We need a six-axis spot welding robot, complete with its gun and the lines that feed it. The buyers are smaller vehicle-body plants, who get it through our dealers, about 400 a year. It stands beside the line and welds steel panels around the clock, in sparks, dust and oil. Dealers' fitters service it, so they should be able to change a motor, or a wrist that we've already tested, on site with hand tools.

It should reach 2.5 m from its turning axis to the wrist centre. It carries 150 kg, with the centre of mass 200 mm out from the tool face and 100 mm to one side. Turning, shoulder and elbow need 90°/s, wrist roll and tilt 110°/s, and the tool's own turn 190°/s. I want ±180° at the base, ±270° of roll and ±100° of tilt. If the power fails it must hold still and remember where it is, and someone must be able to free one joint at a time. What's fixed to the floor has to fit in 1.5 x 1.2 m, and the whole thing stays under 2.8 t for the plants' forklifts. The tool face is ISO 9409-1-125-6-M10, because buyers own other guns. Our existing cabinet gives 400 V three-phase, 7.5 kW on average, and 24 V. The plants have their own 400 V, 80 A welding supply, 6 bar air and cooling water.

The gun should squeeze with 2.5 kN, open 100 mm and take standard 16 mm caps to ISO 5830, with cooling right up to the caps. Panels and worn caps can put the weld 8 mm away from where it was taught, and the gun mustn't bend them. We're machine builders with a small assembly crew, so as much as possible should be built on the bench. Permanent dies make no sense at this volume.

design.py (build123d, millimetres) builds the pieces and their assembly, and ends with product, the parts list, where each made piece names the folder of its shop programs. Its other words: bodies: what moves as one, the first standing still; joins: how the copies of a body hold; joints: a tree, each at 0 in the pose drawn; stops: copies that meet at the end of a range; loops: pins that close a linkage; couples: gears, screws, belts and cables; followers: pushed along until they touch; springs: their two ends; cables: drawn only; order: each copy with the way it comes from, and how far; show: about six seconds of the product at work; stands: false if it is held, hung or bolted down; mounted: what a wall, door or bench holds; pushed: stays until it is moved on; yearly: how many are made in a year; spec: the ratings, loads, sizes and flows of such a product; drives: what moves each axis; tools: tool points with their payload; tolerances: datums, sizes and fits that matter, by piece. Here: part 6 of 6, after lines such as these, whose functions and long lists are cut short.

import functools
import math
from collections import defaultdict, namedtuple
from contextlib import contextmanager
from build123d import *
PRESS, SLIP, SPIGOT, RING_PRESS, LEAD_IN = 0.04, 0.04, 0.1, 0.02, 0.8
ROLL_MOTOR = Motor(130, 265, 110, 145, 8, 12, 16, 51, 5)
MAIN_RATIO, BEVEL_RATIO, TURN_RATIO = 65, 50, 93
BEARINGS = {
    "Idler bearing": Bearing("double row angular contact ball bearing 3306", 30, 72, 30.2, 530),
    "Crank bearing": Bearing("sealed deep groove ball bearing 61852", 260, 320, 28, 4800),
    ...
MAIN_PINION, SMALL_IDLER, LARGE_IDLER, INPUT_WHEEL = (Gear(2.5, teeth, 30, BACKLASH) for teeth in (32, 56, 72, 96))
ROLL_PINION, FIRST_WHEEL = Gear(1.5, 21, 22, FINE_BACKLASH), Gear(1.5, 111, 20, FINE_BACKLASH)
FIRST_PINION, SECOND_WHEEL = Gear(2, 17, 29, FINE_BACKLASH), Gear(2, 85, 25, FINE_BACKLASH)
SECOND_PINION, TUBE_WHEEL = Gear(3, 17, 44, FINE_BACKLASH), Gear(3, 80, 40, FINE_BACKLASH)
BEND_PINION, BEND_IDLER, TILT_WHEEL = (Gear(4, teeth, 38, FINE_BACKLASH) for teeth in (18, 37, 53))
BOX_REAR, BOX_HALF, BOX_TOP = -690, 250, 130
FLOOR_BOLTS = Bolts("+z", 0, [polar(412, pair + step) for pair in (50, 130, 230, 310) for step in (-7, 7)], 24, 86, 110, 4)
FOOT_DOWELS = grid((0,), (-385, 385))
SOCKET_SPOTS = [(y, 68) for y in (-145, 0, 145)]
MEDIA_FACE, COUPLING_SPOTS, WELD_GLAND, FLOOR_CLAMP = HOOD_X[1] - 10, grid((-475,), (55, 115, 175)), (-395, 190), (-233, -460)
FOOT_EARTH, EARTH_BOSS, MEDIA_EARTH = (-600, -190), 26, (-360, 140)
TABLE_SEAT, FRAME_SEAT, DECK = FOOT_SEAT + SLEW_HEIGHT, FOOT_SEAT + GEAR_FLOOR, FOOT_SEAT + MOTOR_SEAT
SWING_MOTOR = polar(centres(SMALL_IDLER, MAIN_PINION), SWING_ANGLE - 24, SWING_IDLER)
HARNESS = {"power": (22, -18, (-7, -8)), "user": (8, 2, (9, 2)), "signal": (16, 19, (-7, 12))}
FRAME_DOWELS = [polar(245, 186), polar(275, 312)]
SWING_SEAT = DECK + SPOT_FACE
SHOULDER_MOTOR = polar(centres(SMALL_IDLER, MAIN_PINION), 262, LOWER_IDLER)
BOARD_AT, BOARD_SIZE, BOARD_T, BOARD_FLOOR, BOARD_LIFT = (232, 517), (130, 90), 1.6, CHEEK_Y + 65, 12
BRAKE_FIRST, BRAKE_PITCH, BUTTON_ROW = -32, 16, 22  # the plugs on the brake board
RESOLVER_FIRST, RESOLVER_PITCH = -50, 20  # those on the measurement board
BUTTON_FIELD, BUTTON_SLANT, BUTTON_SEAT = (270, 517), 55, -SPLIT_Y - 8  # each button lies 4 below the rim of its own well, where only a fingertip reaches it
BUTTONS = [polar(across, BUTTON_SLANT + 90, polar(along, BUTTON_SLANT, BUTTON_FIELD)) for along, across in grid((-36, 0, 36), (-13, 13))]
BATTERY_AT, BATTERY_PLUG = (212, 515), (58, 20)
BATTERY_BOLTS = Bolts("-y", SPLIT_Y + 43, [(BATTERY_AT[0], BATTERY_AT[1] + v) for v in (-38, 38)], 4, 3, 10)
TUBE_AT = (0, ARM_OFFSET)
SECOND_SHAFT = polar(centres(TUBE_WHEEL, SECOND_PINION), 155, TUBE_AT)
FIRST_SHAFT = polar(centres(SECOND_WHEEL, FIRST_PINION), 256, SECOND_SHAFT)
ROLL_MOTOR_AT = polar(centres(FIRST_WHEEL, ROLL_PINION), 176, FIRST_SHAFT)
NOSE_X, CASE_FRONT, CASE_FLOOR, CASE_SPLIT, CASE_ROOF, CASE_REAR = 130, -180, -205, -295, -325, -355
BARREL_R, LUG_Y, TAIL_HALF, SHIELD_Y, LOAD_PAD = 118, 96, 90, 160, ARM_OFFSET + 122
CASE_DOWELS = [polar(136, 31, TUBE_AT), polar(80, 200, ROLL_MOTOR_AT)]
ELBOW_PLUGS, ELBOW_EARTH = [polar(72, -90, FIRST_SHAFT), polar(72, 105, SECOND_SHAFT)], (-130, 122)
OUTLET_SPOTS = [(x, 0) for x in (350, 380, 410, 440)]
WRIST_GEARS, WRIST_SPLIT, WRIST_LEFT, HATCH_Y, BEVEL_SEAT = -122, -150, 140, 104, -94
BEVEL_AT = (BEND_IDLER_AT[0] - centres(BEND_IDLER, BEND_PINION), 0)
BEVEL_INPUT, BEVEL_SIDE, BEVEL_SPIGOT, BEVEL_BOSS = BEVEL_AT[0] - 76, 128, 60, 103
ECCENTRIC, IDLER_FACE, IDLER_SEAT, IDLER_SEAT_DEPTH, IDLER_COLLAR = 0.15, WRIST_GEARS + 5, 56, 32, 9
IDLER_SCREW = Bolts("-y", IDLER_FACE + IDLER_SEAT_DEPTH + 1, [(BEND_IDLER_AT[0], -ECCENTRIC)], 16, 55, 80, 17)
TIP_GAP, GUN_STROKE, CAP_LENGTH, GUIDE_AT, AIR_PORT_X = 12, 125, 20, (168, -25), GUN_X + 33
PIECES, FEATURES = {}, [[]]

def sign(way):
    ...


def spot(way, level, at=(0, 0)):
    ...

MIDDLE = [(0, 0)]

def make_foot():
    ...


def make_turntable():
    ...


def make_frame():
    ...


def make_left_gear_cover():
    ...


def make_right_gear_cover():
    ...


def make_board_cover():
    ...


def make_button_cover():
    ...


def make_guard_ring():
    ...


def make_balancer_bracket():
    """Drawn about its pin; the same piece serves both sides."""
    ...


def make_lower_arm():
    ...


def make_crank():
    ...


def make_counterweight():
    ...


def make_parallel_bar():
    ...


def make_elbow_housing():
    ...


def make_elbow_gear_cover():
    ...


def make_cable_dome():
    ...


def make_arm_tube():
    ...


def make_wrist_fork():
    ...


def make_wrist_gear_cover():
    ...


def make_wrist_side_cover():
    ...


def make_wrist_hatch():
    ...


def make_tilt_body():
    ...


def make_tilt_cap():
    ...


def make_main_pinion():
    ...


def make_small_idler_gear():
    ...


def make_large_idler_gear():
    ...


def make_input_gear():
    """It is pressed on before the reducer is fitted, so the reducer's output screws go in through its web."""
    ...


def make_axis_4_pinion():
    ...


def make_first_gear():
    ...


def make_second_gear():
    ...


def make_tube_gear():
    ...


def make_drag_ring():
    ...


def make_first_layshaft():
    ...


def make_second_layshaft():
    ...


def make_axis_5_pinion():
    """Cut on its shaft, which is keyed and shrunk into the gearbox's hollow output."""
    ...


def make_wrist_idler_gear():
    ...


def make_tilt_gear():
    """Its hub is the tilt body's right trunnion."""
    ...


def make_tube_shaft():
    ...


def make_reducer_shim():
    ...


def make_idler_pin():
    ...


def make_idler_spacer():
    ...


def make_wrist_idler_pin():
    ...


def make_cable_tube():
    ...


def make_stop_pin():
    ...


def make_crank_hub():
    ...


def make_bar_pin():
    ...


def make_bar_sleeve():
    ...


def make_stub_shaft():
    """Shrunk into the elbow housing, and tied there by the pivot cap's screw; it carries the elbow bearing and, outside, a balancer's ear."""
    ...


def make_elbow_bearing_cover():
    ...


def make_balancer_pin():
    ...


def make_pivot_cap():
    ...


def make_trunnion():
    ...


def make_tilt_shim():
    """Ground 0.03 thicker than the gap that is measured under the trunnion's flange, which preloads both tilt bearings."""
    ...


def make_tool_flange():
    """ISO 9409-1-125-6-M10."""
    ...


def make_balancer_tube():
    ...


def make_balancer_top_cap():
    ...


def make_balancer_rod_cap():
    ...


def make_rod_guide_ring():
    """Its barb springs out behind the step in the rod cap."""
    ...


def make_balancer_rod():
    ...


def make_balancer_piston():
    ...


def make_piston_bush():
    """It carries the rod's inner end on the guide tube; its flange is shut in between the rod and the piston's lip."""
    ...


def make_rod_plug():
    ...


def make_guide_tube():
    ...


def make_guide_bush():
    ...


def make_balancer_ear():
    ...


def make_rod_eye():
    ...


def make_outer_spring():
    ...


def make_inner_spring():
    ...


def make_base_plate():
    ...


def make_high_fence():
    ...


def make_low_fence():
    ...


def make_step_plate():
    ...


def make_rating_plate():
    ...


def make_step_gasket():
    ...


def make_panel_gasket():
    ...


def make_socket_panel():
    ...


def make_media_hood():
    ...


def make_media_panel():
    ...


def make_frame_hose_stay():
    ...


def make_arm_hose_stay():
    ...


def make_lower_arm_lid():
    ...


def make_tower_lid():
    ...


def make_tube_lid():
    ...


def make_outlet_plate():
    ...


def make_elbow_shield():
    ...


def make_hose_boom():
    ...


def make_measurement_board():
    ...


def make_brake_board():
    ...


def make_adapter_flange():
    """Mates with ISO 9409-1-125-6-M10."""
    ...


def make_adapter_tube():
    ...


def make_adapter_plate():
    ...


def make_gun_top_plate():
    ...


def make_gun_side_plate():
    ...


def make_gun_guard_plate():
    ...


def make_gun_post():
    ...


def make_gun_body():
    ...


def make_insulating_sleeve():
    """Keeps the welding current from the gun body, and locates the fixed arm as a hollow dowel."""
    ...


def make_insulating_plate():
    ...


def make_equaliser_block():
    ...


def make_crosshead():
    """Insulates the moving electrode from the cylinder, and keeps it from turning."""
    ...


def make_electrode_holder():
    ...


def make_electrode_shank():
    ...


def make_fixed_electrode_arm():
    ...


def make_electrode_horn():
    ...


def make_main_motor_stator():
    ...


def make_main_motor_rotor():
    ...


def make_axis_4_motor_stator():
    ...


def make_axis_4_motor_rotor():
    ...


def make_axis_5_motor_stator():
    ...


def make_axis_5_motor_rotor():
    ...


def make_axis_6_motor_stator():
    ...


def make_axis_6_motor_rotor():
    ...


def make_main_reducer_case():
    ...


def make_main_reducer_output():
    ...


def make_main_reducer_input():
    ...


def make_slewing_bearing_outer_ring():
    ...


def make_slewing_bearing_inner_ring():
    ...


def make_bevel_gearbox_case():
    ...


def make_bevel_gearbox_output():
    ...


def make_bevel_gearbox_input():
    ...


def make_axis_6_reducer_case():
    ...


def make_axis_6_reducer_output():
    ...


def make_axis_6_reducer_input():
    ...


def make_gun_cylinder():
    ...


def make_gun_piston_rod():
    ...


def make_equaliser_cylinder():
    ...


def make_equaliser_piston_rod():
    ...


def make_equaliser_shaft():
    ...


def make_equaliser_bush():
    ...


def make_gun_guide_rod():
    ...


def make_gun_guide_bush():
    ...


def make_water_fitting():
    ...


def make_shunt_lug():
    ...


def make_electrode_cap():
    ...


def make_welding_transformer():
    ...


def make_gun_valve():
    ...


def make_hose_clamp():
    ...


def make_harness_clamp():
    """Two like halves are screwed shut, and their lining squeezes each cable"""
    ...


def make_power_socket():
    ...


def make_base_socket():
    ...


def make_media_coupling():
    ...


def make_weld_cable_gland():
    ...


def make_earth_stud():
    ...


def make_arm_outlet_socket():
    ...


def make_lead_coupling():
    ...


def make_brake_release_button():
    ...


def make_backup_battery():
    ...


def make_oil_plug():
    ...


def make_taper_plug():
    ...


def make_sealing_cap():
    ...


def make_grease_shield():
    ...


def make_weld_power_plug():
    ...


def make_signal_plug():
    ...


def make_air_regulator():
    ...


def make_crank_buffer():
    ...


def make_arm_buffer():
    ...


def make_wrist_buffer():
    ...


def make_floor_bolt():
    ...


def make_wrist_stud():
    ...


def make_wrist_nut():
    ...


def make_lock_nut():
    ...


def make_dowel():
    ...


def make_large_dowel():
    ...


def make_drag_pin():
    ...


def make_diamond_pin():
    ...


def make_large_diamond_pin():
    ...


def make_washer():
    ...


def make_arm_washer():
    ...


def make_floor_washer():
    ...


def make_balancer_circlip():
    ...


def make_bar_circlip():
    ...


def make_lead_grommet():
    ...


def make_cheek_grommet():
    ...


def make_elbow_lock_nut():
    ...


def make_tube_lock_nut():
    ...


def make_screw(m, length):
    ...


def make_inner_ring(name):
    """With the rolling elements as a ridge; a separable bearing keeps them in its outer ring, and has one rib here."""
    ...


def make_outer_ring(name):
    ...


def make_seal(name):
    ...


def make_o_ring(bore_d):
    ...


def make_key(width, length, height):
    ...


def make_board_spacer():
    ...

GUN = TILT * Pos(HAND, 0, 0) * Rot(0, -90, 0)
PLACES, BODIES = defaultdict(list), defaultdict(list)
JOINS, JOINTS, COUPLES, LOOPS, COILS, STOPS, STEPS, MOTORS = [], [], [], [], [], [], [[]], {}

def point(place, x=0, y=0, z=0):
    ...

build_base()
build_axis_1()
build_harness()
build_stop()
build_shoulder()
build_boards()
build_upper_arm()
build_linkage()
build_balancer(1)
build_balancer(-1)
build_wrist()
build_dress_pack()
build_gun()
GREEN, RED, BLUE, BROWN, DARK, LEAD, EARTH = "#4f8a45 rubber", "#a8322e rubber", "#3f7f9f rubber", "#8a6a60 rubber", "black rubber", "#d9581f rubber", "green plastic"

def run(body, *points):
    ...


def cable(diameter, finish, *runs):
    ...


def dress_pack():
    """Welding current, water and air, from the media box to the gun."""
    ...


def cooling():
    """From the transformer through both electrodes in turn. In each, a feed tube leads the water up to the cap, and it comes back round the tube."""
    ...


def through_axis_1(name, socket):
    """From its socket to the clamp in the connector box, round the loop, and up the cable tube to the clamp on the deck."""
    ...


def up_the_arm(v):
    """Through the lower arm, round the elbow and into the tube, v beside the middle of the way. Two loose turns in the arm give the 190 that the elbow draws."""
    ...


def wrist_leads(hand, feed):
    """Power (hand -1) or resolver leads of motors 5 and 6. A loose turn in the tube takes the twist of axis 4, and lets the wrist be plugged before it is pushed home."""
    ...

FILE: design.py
def harness():
    """Motor power with the earth and brake wires, and resolver signals, through the hollow joints."""
    lines = []
    for hand, name, (y, z) in zip((-1, 1), ("power", "signal"), SOCKET_SPOTS[::2]):  # power on the right, signals on the left
        v, board = 10 * hand, hand * (BOARD_FLOOR + BOARD_LIFT)
        inlet, first, pitch, row = ((272, board, 486), RESOLVER_FIRST, RESOLVER_PITCH, 547) if hand > 0 else ((180, board, 534), BRAKE_FIRST, BRAKE_PITCH, 491)
        plugs = [(BOARD_AT[0] + first + k * pitch, board + 2 * hand, row) for k in range(6)]
        lines += [
            cable(HARNESS[name][0], DARK, through_axis_1(name, (y, z)), run("frame", (180 - v, 5 * v, 500), (218 - 1.2 * v, 11.5 * v, 494), (225 - 0.4 * v, 18 * v, 494), inlet)),
            cable(10, LEAD, run("frame", plugs[2], (200, 30 * v, 536), (155, 31.2 * v, 536.5), (125, 31.2 * v, 536.5), (105, 39 * v, 530), (112, 47 * v, 555), (SHOULDER_MOTOR[0] + 89, 49.7 * v, SHOULDER_MOTOR[1] + 14))),
            cable(10, LEAD, run("frame", plugs[1], (186, 30 * v, 523), (155, 31.2 * v, 523.5), (125, 31.2 * v, 523.5), (105, 39 * v, 505), (112, 47 * v, 525), (SHOULDER_MOTOR[0] + 89, 49.7 * v, SHOULDER_MOTOR[1] - 14))),
            cable(10, LEAD, run("frame", plugs[0], (245, 18.5 * v, 495), (160, 5 * v - 100, 535), (-60, v - 135, 560), (-135, v - 150, 715), (-200, v - 280, 725), (-215 + 1.4 * v, -325, 670), (SWING_MOTOR[0] + 1.4 * v, SWING_MOTOR[1] - 89, SWING_SEAT + 192))),
        ]
        start = run("frame", plugs[4], (235, 18.5 * v, 512), (330, v - 32, 570), (300, v - 35, 730))
        lines += [cable(6, LEAD, run("frame", plug), start[1:2]) for plug in plugs[3::2]]
        lines += wrist_leads(hand, [start, *up_the_arm(1.1 * v)])
        lines.append(cable(10, LEAD, run("elbow housing", (105, v, 70), (135, -70, 80 + v), (120, -140, 135 + v), (70, -150, 190 + 1.4 * v), (CASE_FRONT + 237, ROLL_MOTOR_AT[0] + 79, ROLL_MOTOR_AT[1] + 1.4 * v))))
    for k, (x, z) in enumerate(sorted(BUTTONS)):
        plug = (BOARD_AT[0] + BRAKE_FIRST + k * BRAKE_PITCH - 1.25, BOARD_AT[1] + BUTTON_ROW)
        lines.append(cable(3, DARK, run("frame", (x, BUTTON_SEAT + 18, z), (x, BUTTON_SEAT + 25, z), *[(plug[0], -BOARD_FLOOR - BOARD_LIFT - above, plug[1]) for above in (16, 3)])))
    for (a, _), (b, _) in zip(OUTLET_SPOTS, OUTLET_SPOTS[1:]):
        lines.append(cable(3, DARK, run("arm tube", (a + 3, -92, 0), (a + 4, -80, 2), ((a + b) / 2, -68, 8), (b - 4, -80, 2), (b - 3, -92, 0))))
    return lines + [
        cable(5, EARTH, run("base", (BOX_REAR + 16, -175, 68), (-640, -185, 60), (*FOOT_EARTH, 22))),
        cable(7, EARTH, run("base", (MEDIA_FACE + 30, *WELD_GLAND), (MEDIA_FACE + 45, -372, 165), (MEDIA_FACE + 8, *MEDIA_EARTH))),
        cable(5, EARTH, run("elbow housing", (-130, 110, 72), (-140, 118, 100), (ELBOW_EARTH[0], TAIL_HALF + 8, ELBOW_EARTH[1]))),
        cable(4, DARK, run("frame", (BATTERY_AT[0] + 20, BATTERY_BOLTS.level - 29, BATTERY_AT[1] - 20), (240, 300, 492), *[(BOARD_AT[0] + BATTERY_PLUG[0], BOARD_FLOOR + BOARD_LIFT + above, BOARD_AT[1] - BATTERY_PLUG[1]) for above in (20, 3)])),
        cable(HARNESS["user"][0], DARK, through_axis_1("user", SOCKET_SPOTS[1]), run("frame", (250, -25, 500), (330, -32, 570), (300, -35, 730)),
              *up_the_arm(0), run("arm tube", (300, -18, 0), (372, -45, 0), (380, -92, 0))),
    ]


if __name__ == "__main__":
    assembly = Compound(children=[
        *[place * make_base_plate() for place in PLACES["Base plate"]],  # Base plate
        *[place * make_high_fence() for place in PLACES["High fence"]],  # High fence
        *[place * make_low_fence() for place in PLACES["Low fence"]],  # Low fence
        *[place * make_hose_clamp() for place in PLACES["Hose clamp"]],  # Hose clamp
        *[place * make_screw(10, 25) for place in PLACES["Screw M10x25"]],  # Screw M10x25
        *[place * make_large_dowel() for place in PLACES["Large dowel"]],  # Large dowel
        *[place * make_drag_pin() for place in PLACES["Drag pin"]],  # Drag pin
        *[place * make_large_diamond_pin() for place in PLACES["Large diamond pin"]],  # Large diamond pin
        *[place * make_foot() for place in PLACES["Foot"]],  # Foot
        *[place * make_floor_washer() for place in PLACES["Floor washer"]],  # Floor washer
        *[place * make_floor_bolt() for place in PLACES["Floor bolt"]],  # Floor bolt
        *[place * make_dowel() for place in PLACES["Dowel"]],  # Dowel
        *[place * make_earth_stud() for place in PLACES["Earth stud"]],  # Earth stud
        *[place * make_rating_plate() for place in PLACES["Rating plate"]],  # Rating plate
        *[place * make_screw(5, 12) for place in PLACES["Screw M5x12"]],  # Screw M5x12
        *[place * make_panel_gasket() for place in PLACES["Panel gasket"]],  # Panel gasket
        *[place * make_socket_panel() for place in PLACES["Socket panel"]],  # Socket panel
        *[place * make_screw(6, 16) for place in PLACES["Screw M6x16"]],  # Screw M6x16
        *[place * make_power_socket() for place in PLACES["Power socket"]],  # Power socket
        *[place * make_base_socket() for place in PLACES["Base socket"]],  # Base socket
        *[place * make_screw(4, 12) for place in PLACES["Screw M4x12"]],  # Screw M4x12
        *[place * make_step_gasket() for place in PLACES["Step gasket"]],  # Step gasket
        *[place * make_step_plate() for place in PLACES["Step plate"]],  # Step plate
        *[place * make_screw(6, 20) for place in PLACES["Screw M6x20"]],  # Screw M6x20
        *[place * make_media_hood() for place in PLACES["Media hood"]],  # Media hood
        *[place * make_media_panel() for place in PLACES["Media panel"]],  # Media panel
        *[place * make_media_coupling() for place in PLACES["Media coupling"]],  # Media coupling
        *[place * make_weld_cable_gland() for place in PLACES["Weld cable gland"]],  # Weld cable gland
        *[place * make_seal("Cable tube seal") for place in PLACES["Cable tube seal"]],  # Cable tube seal
        *[place * make_slewing_bearing_outer_ring() for place in PLACES["Slewing bearing outer ring"]],  # Slewing bearing outer ring
        *[place * make_slewing_bearing_inner_ring() for place in PLACES["Slewing bearing inner ring"]],  # Slewing bearing inner ring
        *[place * make_screw(16, 80) for place in PLACES["Screw M16x80"]],  # Screw M16x80
        *[place * make_turntable() for place in PLACES["Turntable"]],  # Turntable
        *[place * make_taper_plug() for place in PLACES["Taper plug"]],  # Taper plug
        *[place * make_diamond_pin() for place in PLACES["Diamond pin"]],  # Diamond pin
        *[place * make_screw(16, 60) for place in PLACES["Screw M16x60"]],  # Screw M16x60
        *[place * make_reducer_shim() for place in PLACES["Reducer shim"]],  # Reducer shim
        *[place * make_main_reducer_case() for place in PLACES["Main reducer case"]],  # Main reducer case
        *[place * make_main_reducer_output() for place in PLACES["Main reducer output"]],  # Main reducer output
        *[place * make_main_reducer_input() for place in PLACES["Main reducer input"]],  # Main reducer input
        *[place * make_o_ring(275) for place in PLACES["O-ring 275x3"]],  # O-ring 275x3
        *[place * make_screw(12, 40) for place in PLACES["Screw M12x40"]],  # Screw M12x40
        *[place * make_screw(16, 140) for place in PLACES["Screw M16x140"]],  # Screw M16x140
        *[place * make_input_gear() for place in PLACES["Input gear"]],  # Input gear
        *[place * make_idler_spacer() for place in PLACES["Idler spacer"]],  # Idler spacer
        *[place * make_small_idler_gear() for place in PLACES["Small idler gear"]],  # Small idler gear
        *[place * make_inner_ring("Idler bearing") for place in PLACES["Idler bearing inner ring"]],  # Idler bearing inner ring
        *[place * make_outer_ring("Idler bearing") for place in PLACES["Idler bearing outer ring"]],  # Idler bearing outer ring
        *[place * make_idler_pin() for place in PLACES["Idler pin"]],  # Idler pin
        *[place * make_o_ring(37) for place in PLACES["O-ring 37x3"]],  # O-ring 37x3
        *[place * make_frame() for place in PLACES["Frame"]],  # Frame
        *[place * make_cheek_grommet() for place in PLACES["Cheek grommet"]],  # Cheek grommet
        *[place * make_guard_ring() for place in PLACES["Guard ring"]],  # Guard ring
        *[place * make_screw(8, 25) for place in PLACES["Screw M8x25"]],  # Screw M8x25
        *[place * make_screw(10, 20) for place in PLACES["Screw M10x20"]],  # Screw M10x20
        *[place * make_screw(20, 60) for place in PLACES["Screw M20x60"]],  # Screw M20x60
        *[place * make_cable_tube() for place in PLACES["Cable tube"]],  # Cable tube
        *[place * make_harness_clamp() for place in PLACES["Harness clamp"]],  # Harness clamp
        *[place * make_main_motor_stator() for place in PLACES["Main motor stator"]],  # Main motor stator
        *[place * make_main_motor_rotor() for place in PLACES["Main motor rotor"]],  # Main motor rotor
        *[place * make_o_ring(105) for place in PLACES["O-ring 105x3"]],  # O-ring 105x3
        *[place * make_main_pinion() for place in PLACES["Main pinion"]],  # Main pinion
        *[place * make_screw(10, 30) for place in PLACES["Screw M10x30"]],  # Screw M10x30
        *[place * make_stop_pin() for place in PLACES["Stop pin"]],  # Stop pin
        *[place * make_screw(16, 100) for place in PLACES["Screw M16x100"]],  # Screw M16x100
        *[place * make_tower_lid() for place in PLACES["Tower lid"]],  # Tower lid
        *[place * make_screw(6, 12) for place in PLACES["Screw M6x12"]],  # Screw M6x12
        *[place * make_crank_buffer() for place in PLACES["Crank buffer"]],  # Crank buffer
        *[place * make_lower_arm() for place in PLACES["Lower arm"]],  # Lower arm
        *[place * make_inner_ring("Crank bearing") for place in PLACES["Crank bearing inner ring"]],  # Crank bearing inner ring
        *[place * make_outer_ring("Crank bearing") for place in PLACES["Crank bearing outer ring"]],  # Crank bearing outer ring
        *[place * make_crank() for place in PLACES["Crank"]],  # Crank
        *[place * make_crank_hub() for place in PLACES["Crank hub"]],  # Crank hub
        *[place * make_screw(10, 70) for place in PLACES["Screw M10x70"]],  # Screw M10x70
        *[place * make_arm_buffer() for place in PLACES["Arm buffer"]],  # Arm buffer
        *[place * make_parallel_bar() for place in PLACES["Parallel bar"]],  # Parallel bar
        *[place * make_inner_ring("Bar bearing") for place in PLACES["Bar bearing inner ring"]],  # Bar bearing inner ring
        *[place * make_outer_ring("Bar bearing") for place in PLACES["Bar bearing outer ring"]],  # Bar bearing outer ring
        *[place * make_bar_circlip() for place in PLACES["Bar circlip"]],  # Bar circlip
        *[place * make_bar_pin() for place in PLACES["Bar pin"]],  # Bar pin
        *[place * make_bar_sleeve() for place in PLACES["Bar sleeve"]],  # Bar sleeve
        *[place * make_lower_arm_lid() for place in PLACES["Lower arm lid"]],  # Lower arm lid
        *[place * make_arm_hose_stay() for place in PLACES["Arm hose stay"]],  # Arm hose stay
        *[place * make_sealing_cap() for place in PLACES["Sealing cap"]],  # Sealing cap
        *[place * make_large_idler_gear() for place in PLACES["Large idler gear"]],  # Large idler gear
        *[place * make_right_gear_cover() for place in PLACES["Right gear cover"]],  # Right gear cover
        *[place * make_screw(10, 35) for place in PLACES["Screw M10x35"]],  # Screw M10x35
        *[place * make_oil_plug() for place in PLACES["Oil plug"]],  # Oil plug
        *[place * make_screw(16, 200) for place in PLACES["Screw M16x200"]],  # Screw M16x200
        *[place * make_left_gear_cover() for place in PLACES["Left gear cover"]],  # Left gear cover
        *[place * make_board_spacer() for place in PLACES["Board spacer"]],  # Board spacer
        *[place * make_measurement_board() for place in PLACES["Measurement board"]],  # Measurement board
        *[place * make_screw(4, 20) for place in PLACES["Screw M4x20"]],  # Screw M4x20
        *[place * make_lead_grommet() for place in PLACES["Lead grommet"]],  # Lead grommet
        *[place * make_board_cover() for place in PLACES["Board cover"]],  # Board cover
        *[place * make_backup_battery() for place in PLACES["Backup battery"]],  # Backup battery
        *[place * make_screw(4, 10) for place in PLACES["Screw M4x10"]],  # Screw M4x10
        *[place * make_brake_board() for place in PLACES["Brake board"]],  # Brake board
        *[place * make_button_cover() for place in PLACES["Button cover"]],  # Button cover
        *[place * make_brake_release_button() for place in PLACES["Brake release button"]],  # Brake release button
        *[place * make_elbow_housing() for place in PLACES["Elbow housing"]],  # Elbow housing
        *[place * make_inner_ring("Front tube bearing") for place in PLACES["Front tube bearing inner ring"]],  # Front tube bearing inner ring
        *[place * make_outer_ring("Front tube bearing") for place in PLACES["Front tube bearing outer ring"]],  # Front tube bearing outer ring
        *[place * make_seal("Front tube seal") for place in PLACES["Front tube seal"]],  # Front tube seal
        *[place * make_tube_shaft() for place in PLACES["Tube shaft"]],  # Tube shaft
        *[place * make_arm_tube() for place in PLACES["Arm tube"]],  # Arm tube
        *[place * make_screw(16, 55) for place in PLACES["Screw M16x55"]],  # Screw M16x55
        *[place * make_wrist_stud() for place in PLACES["Wrist stud"]],  # Wrist stud
        *[place * make_outlet_plate() for place in PLACES["Outlet plate"]],  # Outlet plate
        *[place * make_arm_outlet_socket() for place in PLACES["Arm outlet socket"]],  # Arm outlet socket
        *[place * make_tube_lid() for place in PLACES["Tube lid"]],  # Tube lid
        *[place * make_inner_ring("Rear tube bearing") for place in PLACES["Rear tube bearing inner ring"]],  # Rear tube bearing inner ring
        *[place * make_outer_ring("Rear tube bearing") for place in PLACES["Rear tube bearing outer ring"]],  # Rear tube bearing outer ring
        *[place * make_inner_ring("Layshaft bearing") for place in PLACES["Layshaft bearing inner ring"]],  # Layshaft bearing inner ring
        *[place * make_outer_ring("Layshaft bearing") for place in PLACES["Layshaft bearing outer ring"]],  # Layshaft bearing outer ring
        *[place * make_first_layshaft() for place in PLACES["First layshaft"]],  # First layshaft
        *[place * make_key(8, 18, 7) for place in PLACES["Key 8x18"]],  # Key 8x18
        *[place * make_first_gear() for place in PLACES["First gear"]],  # First gear
        *[place * make_key(10, 22, 8) for place in PLACES["Key 10x22"]],  # Key 10x22
        *[place * make_key(20, 56, 12) for place in PLACES["Key 20x56"]],  # Key 20x56
        *[place * make_drag_ring() for place in PLACES["Drag ring"]],  # Drag ring
        *[place * make_tube_gear() for place in PLACES["Tube gear"]],  # Tube gear
        *[place * make_tube_lock_nut() for place in PLACES["Tube lock nut"]],  # Tube lock nut
        *[place * make_second_layshaft() for place in PLACES["Second layshaft"]],  # Second layshaft
        *[place * make_second_gear() for place in PLACES["Second gear"]],  # Second gear
        *[place * make_elbow_gear_cover() for place in PLACES["Elbow gear cover"]],  # Elbow gear cover
        *[place * make_screw(8, 50) for place in PLACES["Screw M8x50"]],  # Screw M8x50
        *[place * make_seal("Rear tube seal") for place in PLACES["Rear tube seal"]],  # Rear tube seal
        *[place * make_cable_dome() for place in PLACES["Cable dome"]],  # Cable dome
        *[place * make_screw(6, 30) for place in PLACES["Screw M6x30"]],  # Screw M6x30
        *[place * make_axis_4_motor_stator() for place in PLACES["Axis 4 motor stator"]],  # Axis 4 motor stator
        *[place * make_axis_4_motor_rotor() for place in PLACES["Axis 4 motor rotor"]],  # Axis 4 motor rotor
        *[place * make_axis_4_pinion() for place in PLACES["Axis 4 pinion"]],  # Axis 4 pinion
        *[place * make_seal("Elbow seal") for place in PLACES["Elbow seal"]],  # Elbow seal
        *[place * make_stub_shaft() for place in PLACES["Stub shaft"]],  # Stub shaft
        *[place * make_inner_ring("Elbow bearing") for place in PLACES["Elbow bearing inner ring"]],  # Elbow bearing inner ring
        *[place * make_outer_ring("Elbow bearing") for place in PLACES["Elbow bearing outer ring"]],  # Elbow bearing outer ring
        *[place * make_grease_shield() for place in PLACES["Grease shield"]],  # Grease shield
        *[place * make_elbow_lock_nut() for place in PLACES["Elbow lock nut"]],  # Elbow lock nut
        *[place * make_elbow_bearing_cover() for place in PLACES["Elbow bearing cover"]],  # Elbow bearing cover
        *[place * make_counterweight() for place in PLACES["Counterweight"]],  # Counterweight
        *[place * make_screw(20, 120) for place in PLACES["Screw M20x120"]],  # Screw M20x120
        *[place * make_balancer_bracket() for place in PLACES["Balancer bracket"]],  # Balancer bracket
        *[place * make_screw(16, 45) for place in PLACES["Screw M16x45"]],  # Screw M16x45
        *[place * make_balancer_pin() for place in PLACES["Balancer pin"]],  # Balancer pin
        *[place * make_balancer_circlip() for place in PLACES["Balancer circlip"]],  # Balancer circlip
        *[place * make_balancer_tube() for place in PLACES["Balancer tube"]],  # Balancer tube
        *[place * make_balancer_rod_cap() for place in PLACES["Balancer rod cap"]],  # Balancer rod cap
        *[place * make_rod_guide_ring() for place in PLACES["Rod guide ring"]],  # Rod guide ring
        *[place * make_outer_spring() for place in PLACES["Outer spring"]],  # Outer spring
        *[place * make_inner_spring() for place in PLACES["Inner spring"]],  # Inner spring
        *[place * make_balancer_top_cap() for place in PLACES["Balancer top cap"]],  # Balancer top cap
        *[place * make_balancer_ear() for place in PLACES["Balancer ear"]],  # Balancer ear
        *[place * make_guide_tube() for place in PLACES["Guide tube"]],  # Guide tube
        *[place * make_balancer_piston() for place in PLACES["Balancer piston"]],  # Balancer piston
        *[place * make_piston_bush() for place in PLACES["Piston bush"]],  # Piston bush
        *[place * make_guide_bush() for place in PLACES["Guide bush"]],  # Guide bush
        *[place * make_balancer_rod() for place in PLACES["Balancer rod"]],  # Balancer rod
        *[place * make_rod_plug() for place in PLACES["Rod plug"]],  # Rod plug
        *[place * make_rod_eye() for place in PLACES["Rod eye"]],  # Rod eye
        *[place * make_inner_ring("Eye bearing") for place in PLACES["Eye bearing inner ring"]],  # Eye bearing inner ring
        *[place * make_outer_ring("Eye bearing") for place in PLACES["Eye bearing outer ring"]],  # Eye bearing outer ring
        *[place * make_pivot_cap() for place in PLACES["Pivot cap"]],  # Pivot cap
        *[place * make_screw(12, 300) for place in PLACES["Screw M12x300"]],  # Screw M12x300
        *[place * make_screw(12, 30) for place in PLACES["Screw M12x30"]],  # Screw M12x30
        *[place * make_wrist_fork() for place in PLACES["Wrist fork"]],  # Wrist fork
        *[place * make_wrist_buffer() for place in PLACES["Wrist buffer"]],  # Wrist buffer
        *[place * make_bevel_gearbox_case() for place in PLACES["Bevel gearbox case"]],  # Bevel gearbox case
        *[place * make_bevel_gearbox_output() for place in PLACES["Bevel gearbox output"]],  # Bevel gearbox output
        *[place * make_bevel_gearbox_input() for place in PLACES["Bevel gearbox input"]],  # Bevel gearbox input
        *[place * make_axis_5_motor_stator() for place in PLACES["Axis 5 motor stator"]],  # Axis 5 motor stator
        *[place * make_axis_5_motor_rotor() for place in PLACES["Axis 5 motor rotor"]],  # Axis 5 motor rotor
        *[place * make_lead_coupling() for place in PLACES["Lead coupling"]],  # Lead coupling
        *[place * make_axis_5_pinion() for place in PLACES["Axis 5 pinion"]],  # Axis 5 pinion
        *[place * make_key(14, 90, 9) for place in PLACES["Key 14x90"]],  # Key 14x90
        *[place * make_tilt_body() for place in PLACES["Tilt body"]],  # Tilt body
        *[place * make_axis_6_reducer_case() for place in PLACES["Axis 6 reducer case"]],  # Axis 6 reducer case
        *[place * make_axis_6_reducer_output() for place in PLACES["Axis 6 reducer output"]],  # Axis 6 reducer output
        *[place * make_axis_6_reducer_input() for place in PLACES["Axis 6 reducer input"]],  # Axis 6 reducer input
        *[place * make_axis_6_motor_stator() for place in PLACES["Axis 6 motor stator"]],  # Axis 6 motor stator
        *[place * make_axis_6_motor_rotor() for place in PLACES["Axis 6 motor rotor"]],  # Axis 6 motor rotor
        *[place * make_screw(8, 30) for place in PLACES["Screw M8x30"]],  # Screw M8x30
        *[place * make_tool_flange() for place in PLACES["Tool flange"]],  # Tool flange
        *[place * make_tilt_cap() for place in PLACES["Tilt cap"]],  # Tilt cap
        *[place * make_inner_ring("Tilt bearing") for place in PLACES["Tilt bearing inner ring"]],  # Tilt bearing inner ring
        *[place * make_outer_ring("Tilt bearing") for place in PLACES["Tilt bearing outer ring"]],  # Tilt bearing outer ring
        *[place * make_tilt_shim() for place in PLACES["Tilt shim"]],  # Tilt shim
        *[place * make_trunnion() for place in PLACES["Trunnion"]],  # Trunnion
        *[place * make_screw(12, 50) for place in PLACES["Screw M12x50"]],  # Screw M12x50
        *[place * make_tilt_gear() for place in PLACES["Tilt gear"]],  # Tilt gear
        *[place * make_wrist_idler_gear() for place in PLACES["Wrist idler gear"]],  # Wrist idler gear
        *[place * make_inner_ring("Wrist idler bearing") for place in PLACES["Wrist idler bearing inner ring"]],  # Wrist idler bearing inner ring
        *[place * make_outer_ring("Wrist idler bearing") for place in PLACES["Wrist idler bearing outer ring"]],  # Wrist idler bearing outer ring
        *[place * make_wrist_idler_pin() for place in PLACES["Wrist idler pin"]],  # Wrist idler pin
        *[place * make_wrist_gear_cover() for place in PLACES["Wrist gear cover"]],  # Wrist gear cover
        *[place * make_wrist_side_cover() for place in PLACES["Wrist side cover"]],  # Wrist side cover
        *[place * make_wrist_hatch() for place in PLACES["Wrist hatch"]],  # Wrist hatch
        *[place * make_wrist_nut() for place in PLACES["Wrist nut"]],  # Wrist nut
        *[place * make_frame_hose_stay() for place in PLACES["Frame hose stay"]],  # Frame hose stay
        *[place * make_screw(8, 20) for place in PLACES["Screw M8x20"]],  # Screw M8x20
        *[place * make_elbow_shield() for place in PLACES["Elbow shield"]],  # Elbow shield
        *[place * make_hose_boom() for place in PLACES["Hose boom"]],  # Hose boom
        *[place * make_screw(10, 40) for place in PLACES["Screw M10x40"]],  # Screw M10x40
        *[place * make_weld_power_plug() for place in PLACES["Weld power plug"]],  # Weld power plug
        *[place * make_lock_nut() for place in PLACES["Lock nut"]],  # Lock nut
        *[place * make_air_regulator() for place in PLACES["Air regulator"]],  # Air regulator
        *[place * make_signal_plug() for place in PLACES["Signal plug"]],  # Signal plug
        *[place * make_adapter_flange() for place in PLACES["Adapter flange"]],  # Adapter flange
        *[place * make_adapter_tube() for place in PLACES["Adapter tube"]],  # Adapter tube
        *[place * make_adapter_plate() for place in PLACES["Adapter plate"]],  # Adapter plate
        *[place * make_gun_body() for place in PLACES["Gun body"]],  # Gun body
        *[place * make_gun_guide_bush() for place in PLACES["Gun guide bush"]],  # Gun guide bush
        *[place * make_equaliser_shaft() for place in PLACES["Equaliser shaft"]],  # Equaliser shaft
        *[place * make_insulating_sleeve() for place in PLACES["Insulating sleeve"]],  # Insulating sleeve
        *[place * make_insulating_plate() for place in PLACES["Insulating plate"]],  # Insulating plate
        *[place * make_fixed_electrode_arm() for place in PLACES["Fixed electrode arm"]],  # Fixed electrode arm
        *[place * make_arm_washer() for place in PLACES["Arm washer"]],  # Arm washer
        *[place * make_screw(12, 80) for place in PLACES["Screw M12x80"]],  # Screw M12x80
        *[place * make_water_fitting() for place in PLACES["Water fitting"]],  # Water fitting
        *[place * make_shunt_lug() for place in PLACES["Shunt lug"]],  # Shunt lug
        *[place * make_equaliser_block() for place in PLACES["Equaliser block"]],  # Equaliser block
        *[place * make_equaliser_bush() for place in PLACES["Equaliser bush"]],  # Equaliser bush
        *[place * make_equaliser_cylinder() for place in PLACES["Equaliser cylinder"]],  # Equaliser cylinder
        *[place * make_equaliser_piston_rod() for place in PLACES["Equaliser piston rod"]],  # Equaliser piston rod
        *[place * make_screw(5, 65) for place in PLACES["Screw M5x65"]],  # Screw M5x65
        *[place * make_gun_cylinder() for place in PLACES["Gun cylinder"]],  # Gun cylinder
        *[place * make_gun_piston_rod() for place in PLACES["Gun piston rod"]],  # Gun piston rod
        *[place * make_screw(10, 65) for place in PLACES["Screw M10x65"]],  # Screw M10x65
        *[place * make_electrode_holder() for place in PLACES["Electrode holder"]],  # Electrode holder
        *[place * make_electrode_shank() for place in PLACES["Electrode shank"]],  # Electrode shank
        *[place * make_electrode_cap() for place in PLACES["Electrode cap"]],  # Electrode cap
        *[place * make_crosshead() for place in PLACES["Crosshead"]],  # Crosshead
        *[place * make_washer() for place in PLACES["Washer"]],  # Washer
        *[place * make_gun_guide_rod() for place in PLACES["Gun guide rod"]],  # Gun guide rod
        *[place * make_electrode_horn() for place in PLACES["Electrode horn"]],  # Electrode horn
        *[place * make_screw(10, 16) for place in PLACES["Screw M10x16"]],  # Screw M10x16
        *[place * make_gun_side_plate() for place in PLACES["Gun side plate"]],  # Gun side plate
        *[place * make_gun_post() for place in PLACES["Gun post"]],  # Gun post
        *[place * make_welding_transformer() for place in PLACES["Welding transformer"]],  # Welding transformer
        *[place * make_gun_top_plate() for place in PLACES["Gun top plate"]],  # Gun top plate
        *[place * make_gun_guard_plate() for place in PLACES["Gun guard plate"]],  # Gun guard plate
        *[place * make_screw(8, 60) for place in PLACES["Screw M8x60"]],  # Screw M8x60
        *[place * make_gun_valve() for place in PLACES["Gun valve"]],  # Gun valve
        *[place * make_screw(6, 50) for place in PLACES["Screw M6x50"]],  # Screw M6x50
    ])

MAIN_GEARING = MAIN_RATIO * INPUT_WHEEL.teeth / MAIN_PINION.teeth
ROLL_GEARING = TUBE_WHEEL.teeth / SECOND_PINION.teeth * SECOND_WHEEL.teeth / FIRST_PINION.teeth * FIRST_WHEEL.teeth / ROLL_PINION.teeth
BEND_GEARING = BEVEL_RATIO * TILT_WHEEL.teeth / BEND_PINION.teeth
# Joint, motor's rated torque, gearing, efficiency, speed; a motor gives three times its rating for a moment
RATINGS = [("axis 1", 19, MAIN_GEARING, 0.88, 90), ("axis 2", 19, MAIN_GEARING, 0.88, 90), ("axis 3", 19, MAIN_GEARING, 0.88, 90),
           ("axis 4", 8, ROLL_GEARING, 0.95, 110), ("axis 5", 8, BEND_GEARING, 0.9, 110), ("axis 6", 5, TURN_RATIO, 0.88, 190)]

# The dowel holes of each joint face are jig-bored: the two pieces, the way from the first to the second, the face, the places
DOWELLED = [("Turntable", "Frame", "+z", FRAME_SEAT, FRAME_DOWELS), ("Elbow housing", "Elbow gear cover", "-x", CASE_SPLIT, CASE_DOWELS)]
# So are the bores that set the gear centres of axes 4 and 5: the piece, the bores' axis, a level in them, the places, the diameter, the position zone
GEAR_BORES = [("Elbow housing", "x", CASE_FLOOR + 7, [FIRST_SHAFT, SECOND_SHAFT], BEARINGS["Layshaft bearing"].outside - RING_PRESS, 0.04),
              ("Elbow housing", "x", CASE_FLOOR + 7, [TUBE_AT], BEARINGS["Rear tube bearing"].outside - RING_PRESS, 0.06),
              ("Elbow housing", "x", CASE_FLOOR + 7, [ROLL_MOTOR_AT], ROLL_MOTOR.pilot, 0.07),
              ("Elbow gear cover", "x", CASE_ROOF - 7, [FIRST_SHAFT, SECOND_SHAFT], BEARINGS["Layshaft bearing"].outside - RING_PRESS, 0.04),
              ("Wrist fork", "y", WRIST_GEARS + 12, MIDDLE, BEARINGS["Tilt bearing"].outside - RING_PRESS, 0.06),
              ("Wrist fork", "y", WRIST_GEARS + 12, [BEVEL_AT], BEVEL_SPIGOT, 0.05),
              ("Wrist fork", "y", WRIST_GEARS + 12, IDLER_SCREW.spots, IDLER_SEAT, 0.05)]


def tolerances():
    bores = [(name, way, level + sign(way) * inside, spots, 10, 0.07) for *pair, way, level, spots in DOWELLED for name, inside in zip(pair, (-7, 7))]
    bores += [(name, "z", 7, FOOT_DOWELS, 16, 0.11) for name in ("Base plate", "Foot")] + GEAR_BORES
    bands = defaultdict(list)
    for name, way, level, spots, diameter, zone in bores:
        bands[name] += [{"at": list(spot(way, level, at)), "d": diameter, "size": "H7", "position": zone} for at in spots]
    return {name: {"general": "ISO 2768-mK", "features": features} for name, features in bands.items()}


product = {
    "name": "Six-axis industrial robot arm with spot welding gun",
    "yearly": 400,
    "pieces": PIECES,
    "bodies": dict(BODIES),
    "joins": JOINS,
    "joints": JOINTS,
    "stops": STOPS,
    "loops": LOOPS,
    "couples": COUPLES,
    "followers": [{"joint": "stop pin", "between": ["Stop pin-1", "Foot-1"], "pushed": True},  # its weight swings it back from either side
                  {"joint": "drag ring", "between": ["Drag ring-1", "Elbow housing-1"], "pushed": True}],
    "springs": COILS,
    "drives": [{"joint": joint, "by": MOTORS[joint], "rated": round(torque * gearing * share), "peak": round(3 * torque * gearing * share), "speed": speed, "brake": True} for joint, torque, gearing, share, speed in RATINGS]
    + [{"joint": "electrode", "by": MOTORS["electrode"], "rated": 3000, "peak": 3000, "speed": 300}, {"joint": "equaliser", "by": MOTORS["equaliser"], "rated": 680, "peak": 680, "speed": 100}],
    "tools": [{"on": "Tool flange-1", "at": point(GUN), "payload_kg": 150}],  # the rating of the bare flange; the gun as drawn uses about 95 kg of it

    # Supplies, all from the cabinet, which holds their fuses, and whose two-channel stop circuit opens both motor contactors and drops the brakes:
    #   400 V three-phase, six drives: 12 A (35 A peak) to each of motors 1 to 3 on the power socket's nine 40 A poles, 5 A (15 A peak) to motors 4 to 6 on nine of its 16 A poles; right harness.
    #   24 V, 5 A for the six brakes: three 16 A poles of the power socket, brake board (a release button and a suppressor each), then with each motor's power lead.
    #   The motors' thermal protectors lie in one chain, on two 10 A poles of the power socket.
    #   24 V, 0.2 A for the measurement board, which excites and reads the six resolvers through the left harness and answers by RS-485; left base socket.
    #   7.2 V from the backup battery keeps that board counting turns while the cabinet is off.
    #   24 V, 2 A user signals: middle base socket, between the two harnesses, to the four sockets on the arm tube.
    #   400 V, 80 A welding supply from the weld timer, which fuses it: media box, black line, power plug, transformer.
    #   24 V for the gun's valves, position switches and thermostat: beside that line, through the signal plug and the grey lead.
    #   Earth: a core in each motor lead and in the welding line, and a stud each on foot, media panel and elbow housing.
    #   Water (green): media box, transformer, both electrodes, and back. Air at 6 bar (red): media box, regulator, valve, and from there (blue) to the cylinder and to the equaliser's pressure valve.
    #   The copper shunts lead from the transformer to both electrodes.
    #   The three cables through axis 1 are PUR robot torsion cable, rated +-360 degrees a metre. From clamp to clamp they lie untied in a greased, braided wear sleeve, which is left undrawn
    "cables": dress_pack() + cooling() + harness(),
    "order": STEPS[0],
    "show": [
        {"move": {"axis 2": 50, "axis 3": 5, "electrode": -100}, "seconds": 1},
        {"move": {"axis 1": 40, "axis 2": 62, "axis 3": 22, "axis 5": -65, "axis 6": 90}, "seconds": 1.2},
        {"move": {"electrode": TIP_GAP, "equaliser": 6}, "seconds": 0.4},
        {"move": {"electrode": -100, "equaliser": 0}, "seconds": 0.4},
        {"move": {"axis 1": -35, "axis 2": 82, "axis 3": 32, "axis 4": 70, "axis 5": -50, "axis 6": -45}, "seconds": 1.4},
        {"move": {"electrode": TIP_GAP, "equaliser": 6}, "seconds": 0.4},
        {"move": {"electrode": -100, "equaliser": 0}, "seconds": 0.4},
        {"move": {"axis 1": 0, "axis 2": 50, "axis 3": 5, "axis 4": 0, "axis 5": 0, "axis 6": 0}, "seconds": 1.2},
        {"move": {"axis 2": 0, "axis 3": 0, "electrode": 0}, "seconds": 1},
    ],
    "tolerances": tolerances(),
    "stands": False,
    "mounted": ["Base plate-1"],  # by four anchors, which belong to the floor
    "spec": {"grams": 2400000, "volts": 400, "watts": 7500, "mates": [["Tool flange-1", "PCD 125"]]},
}
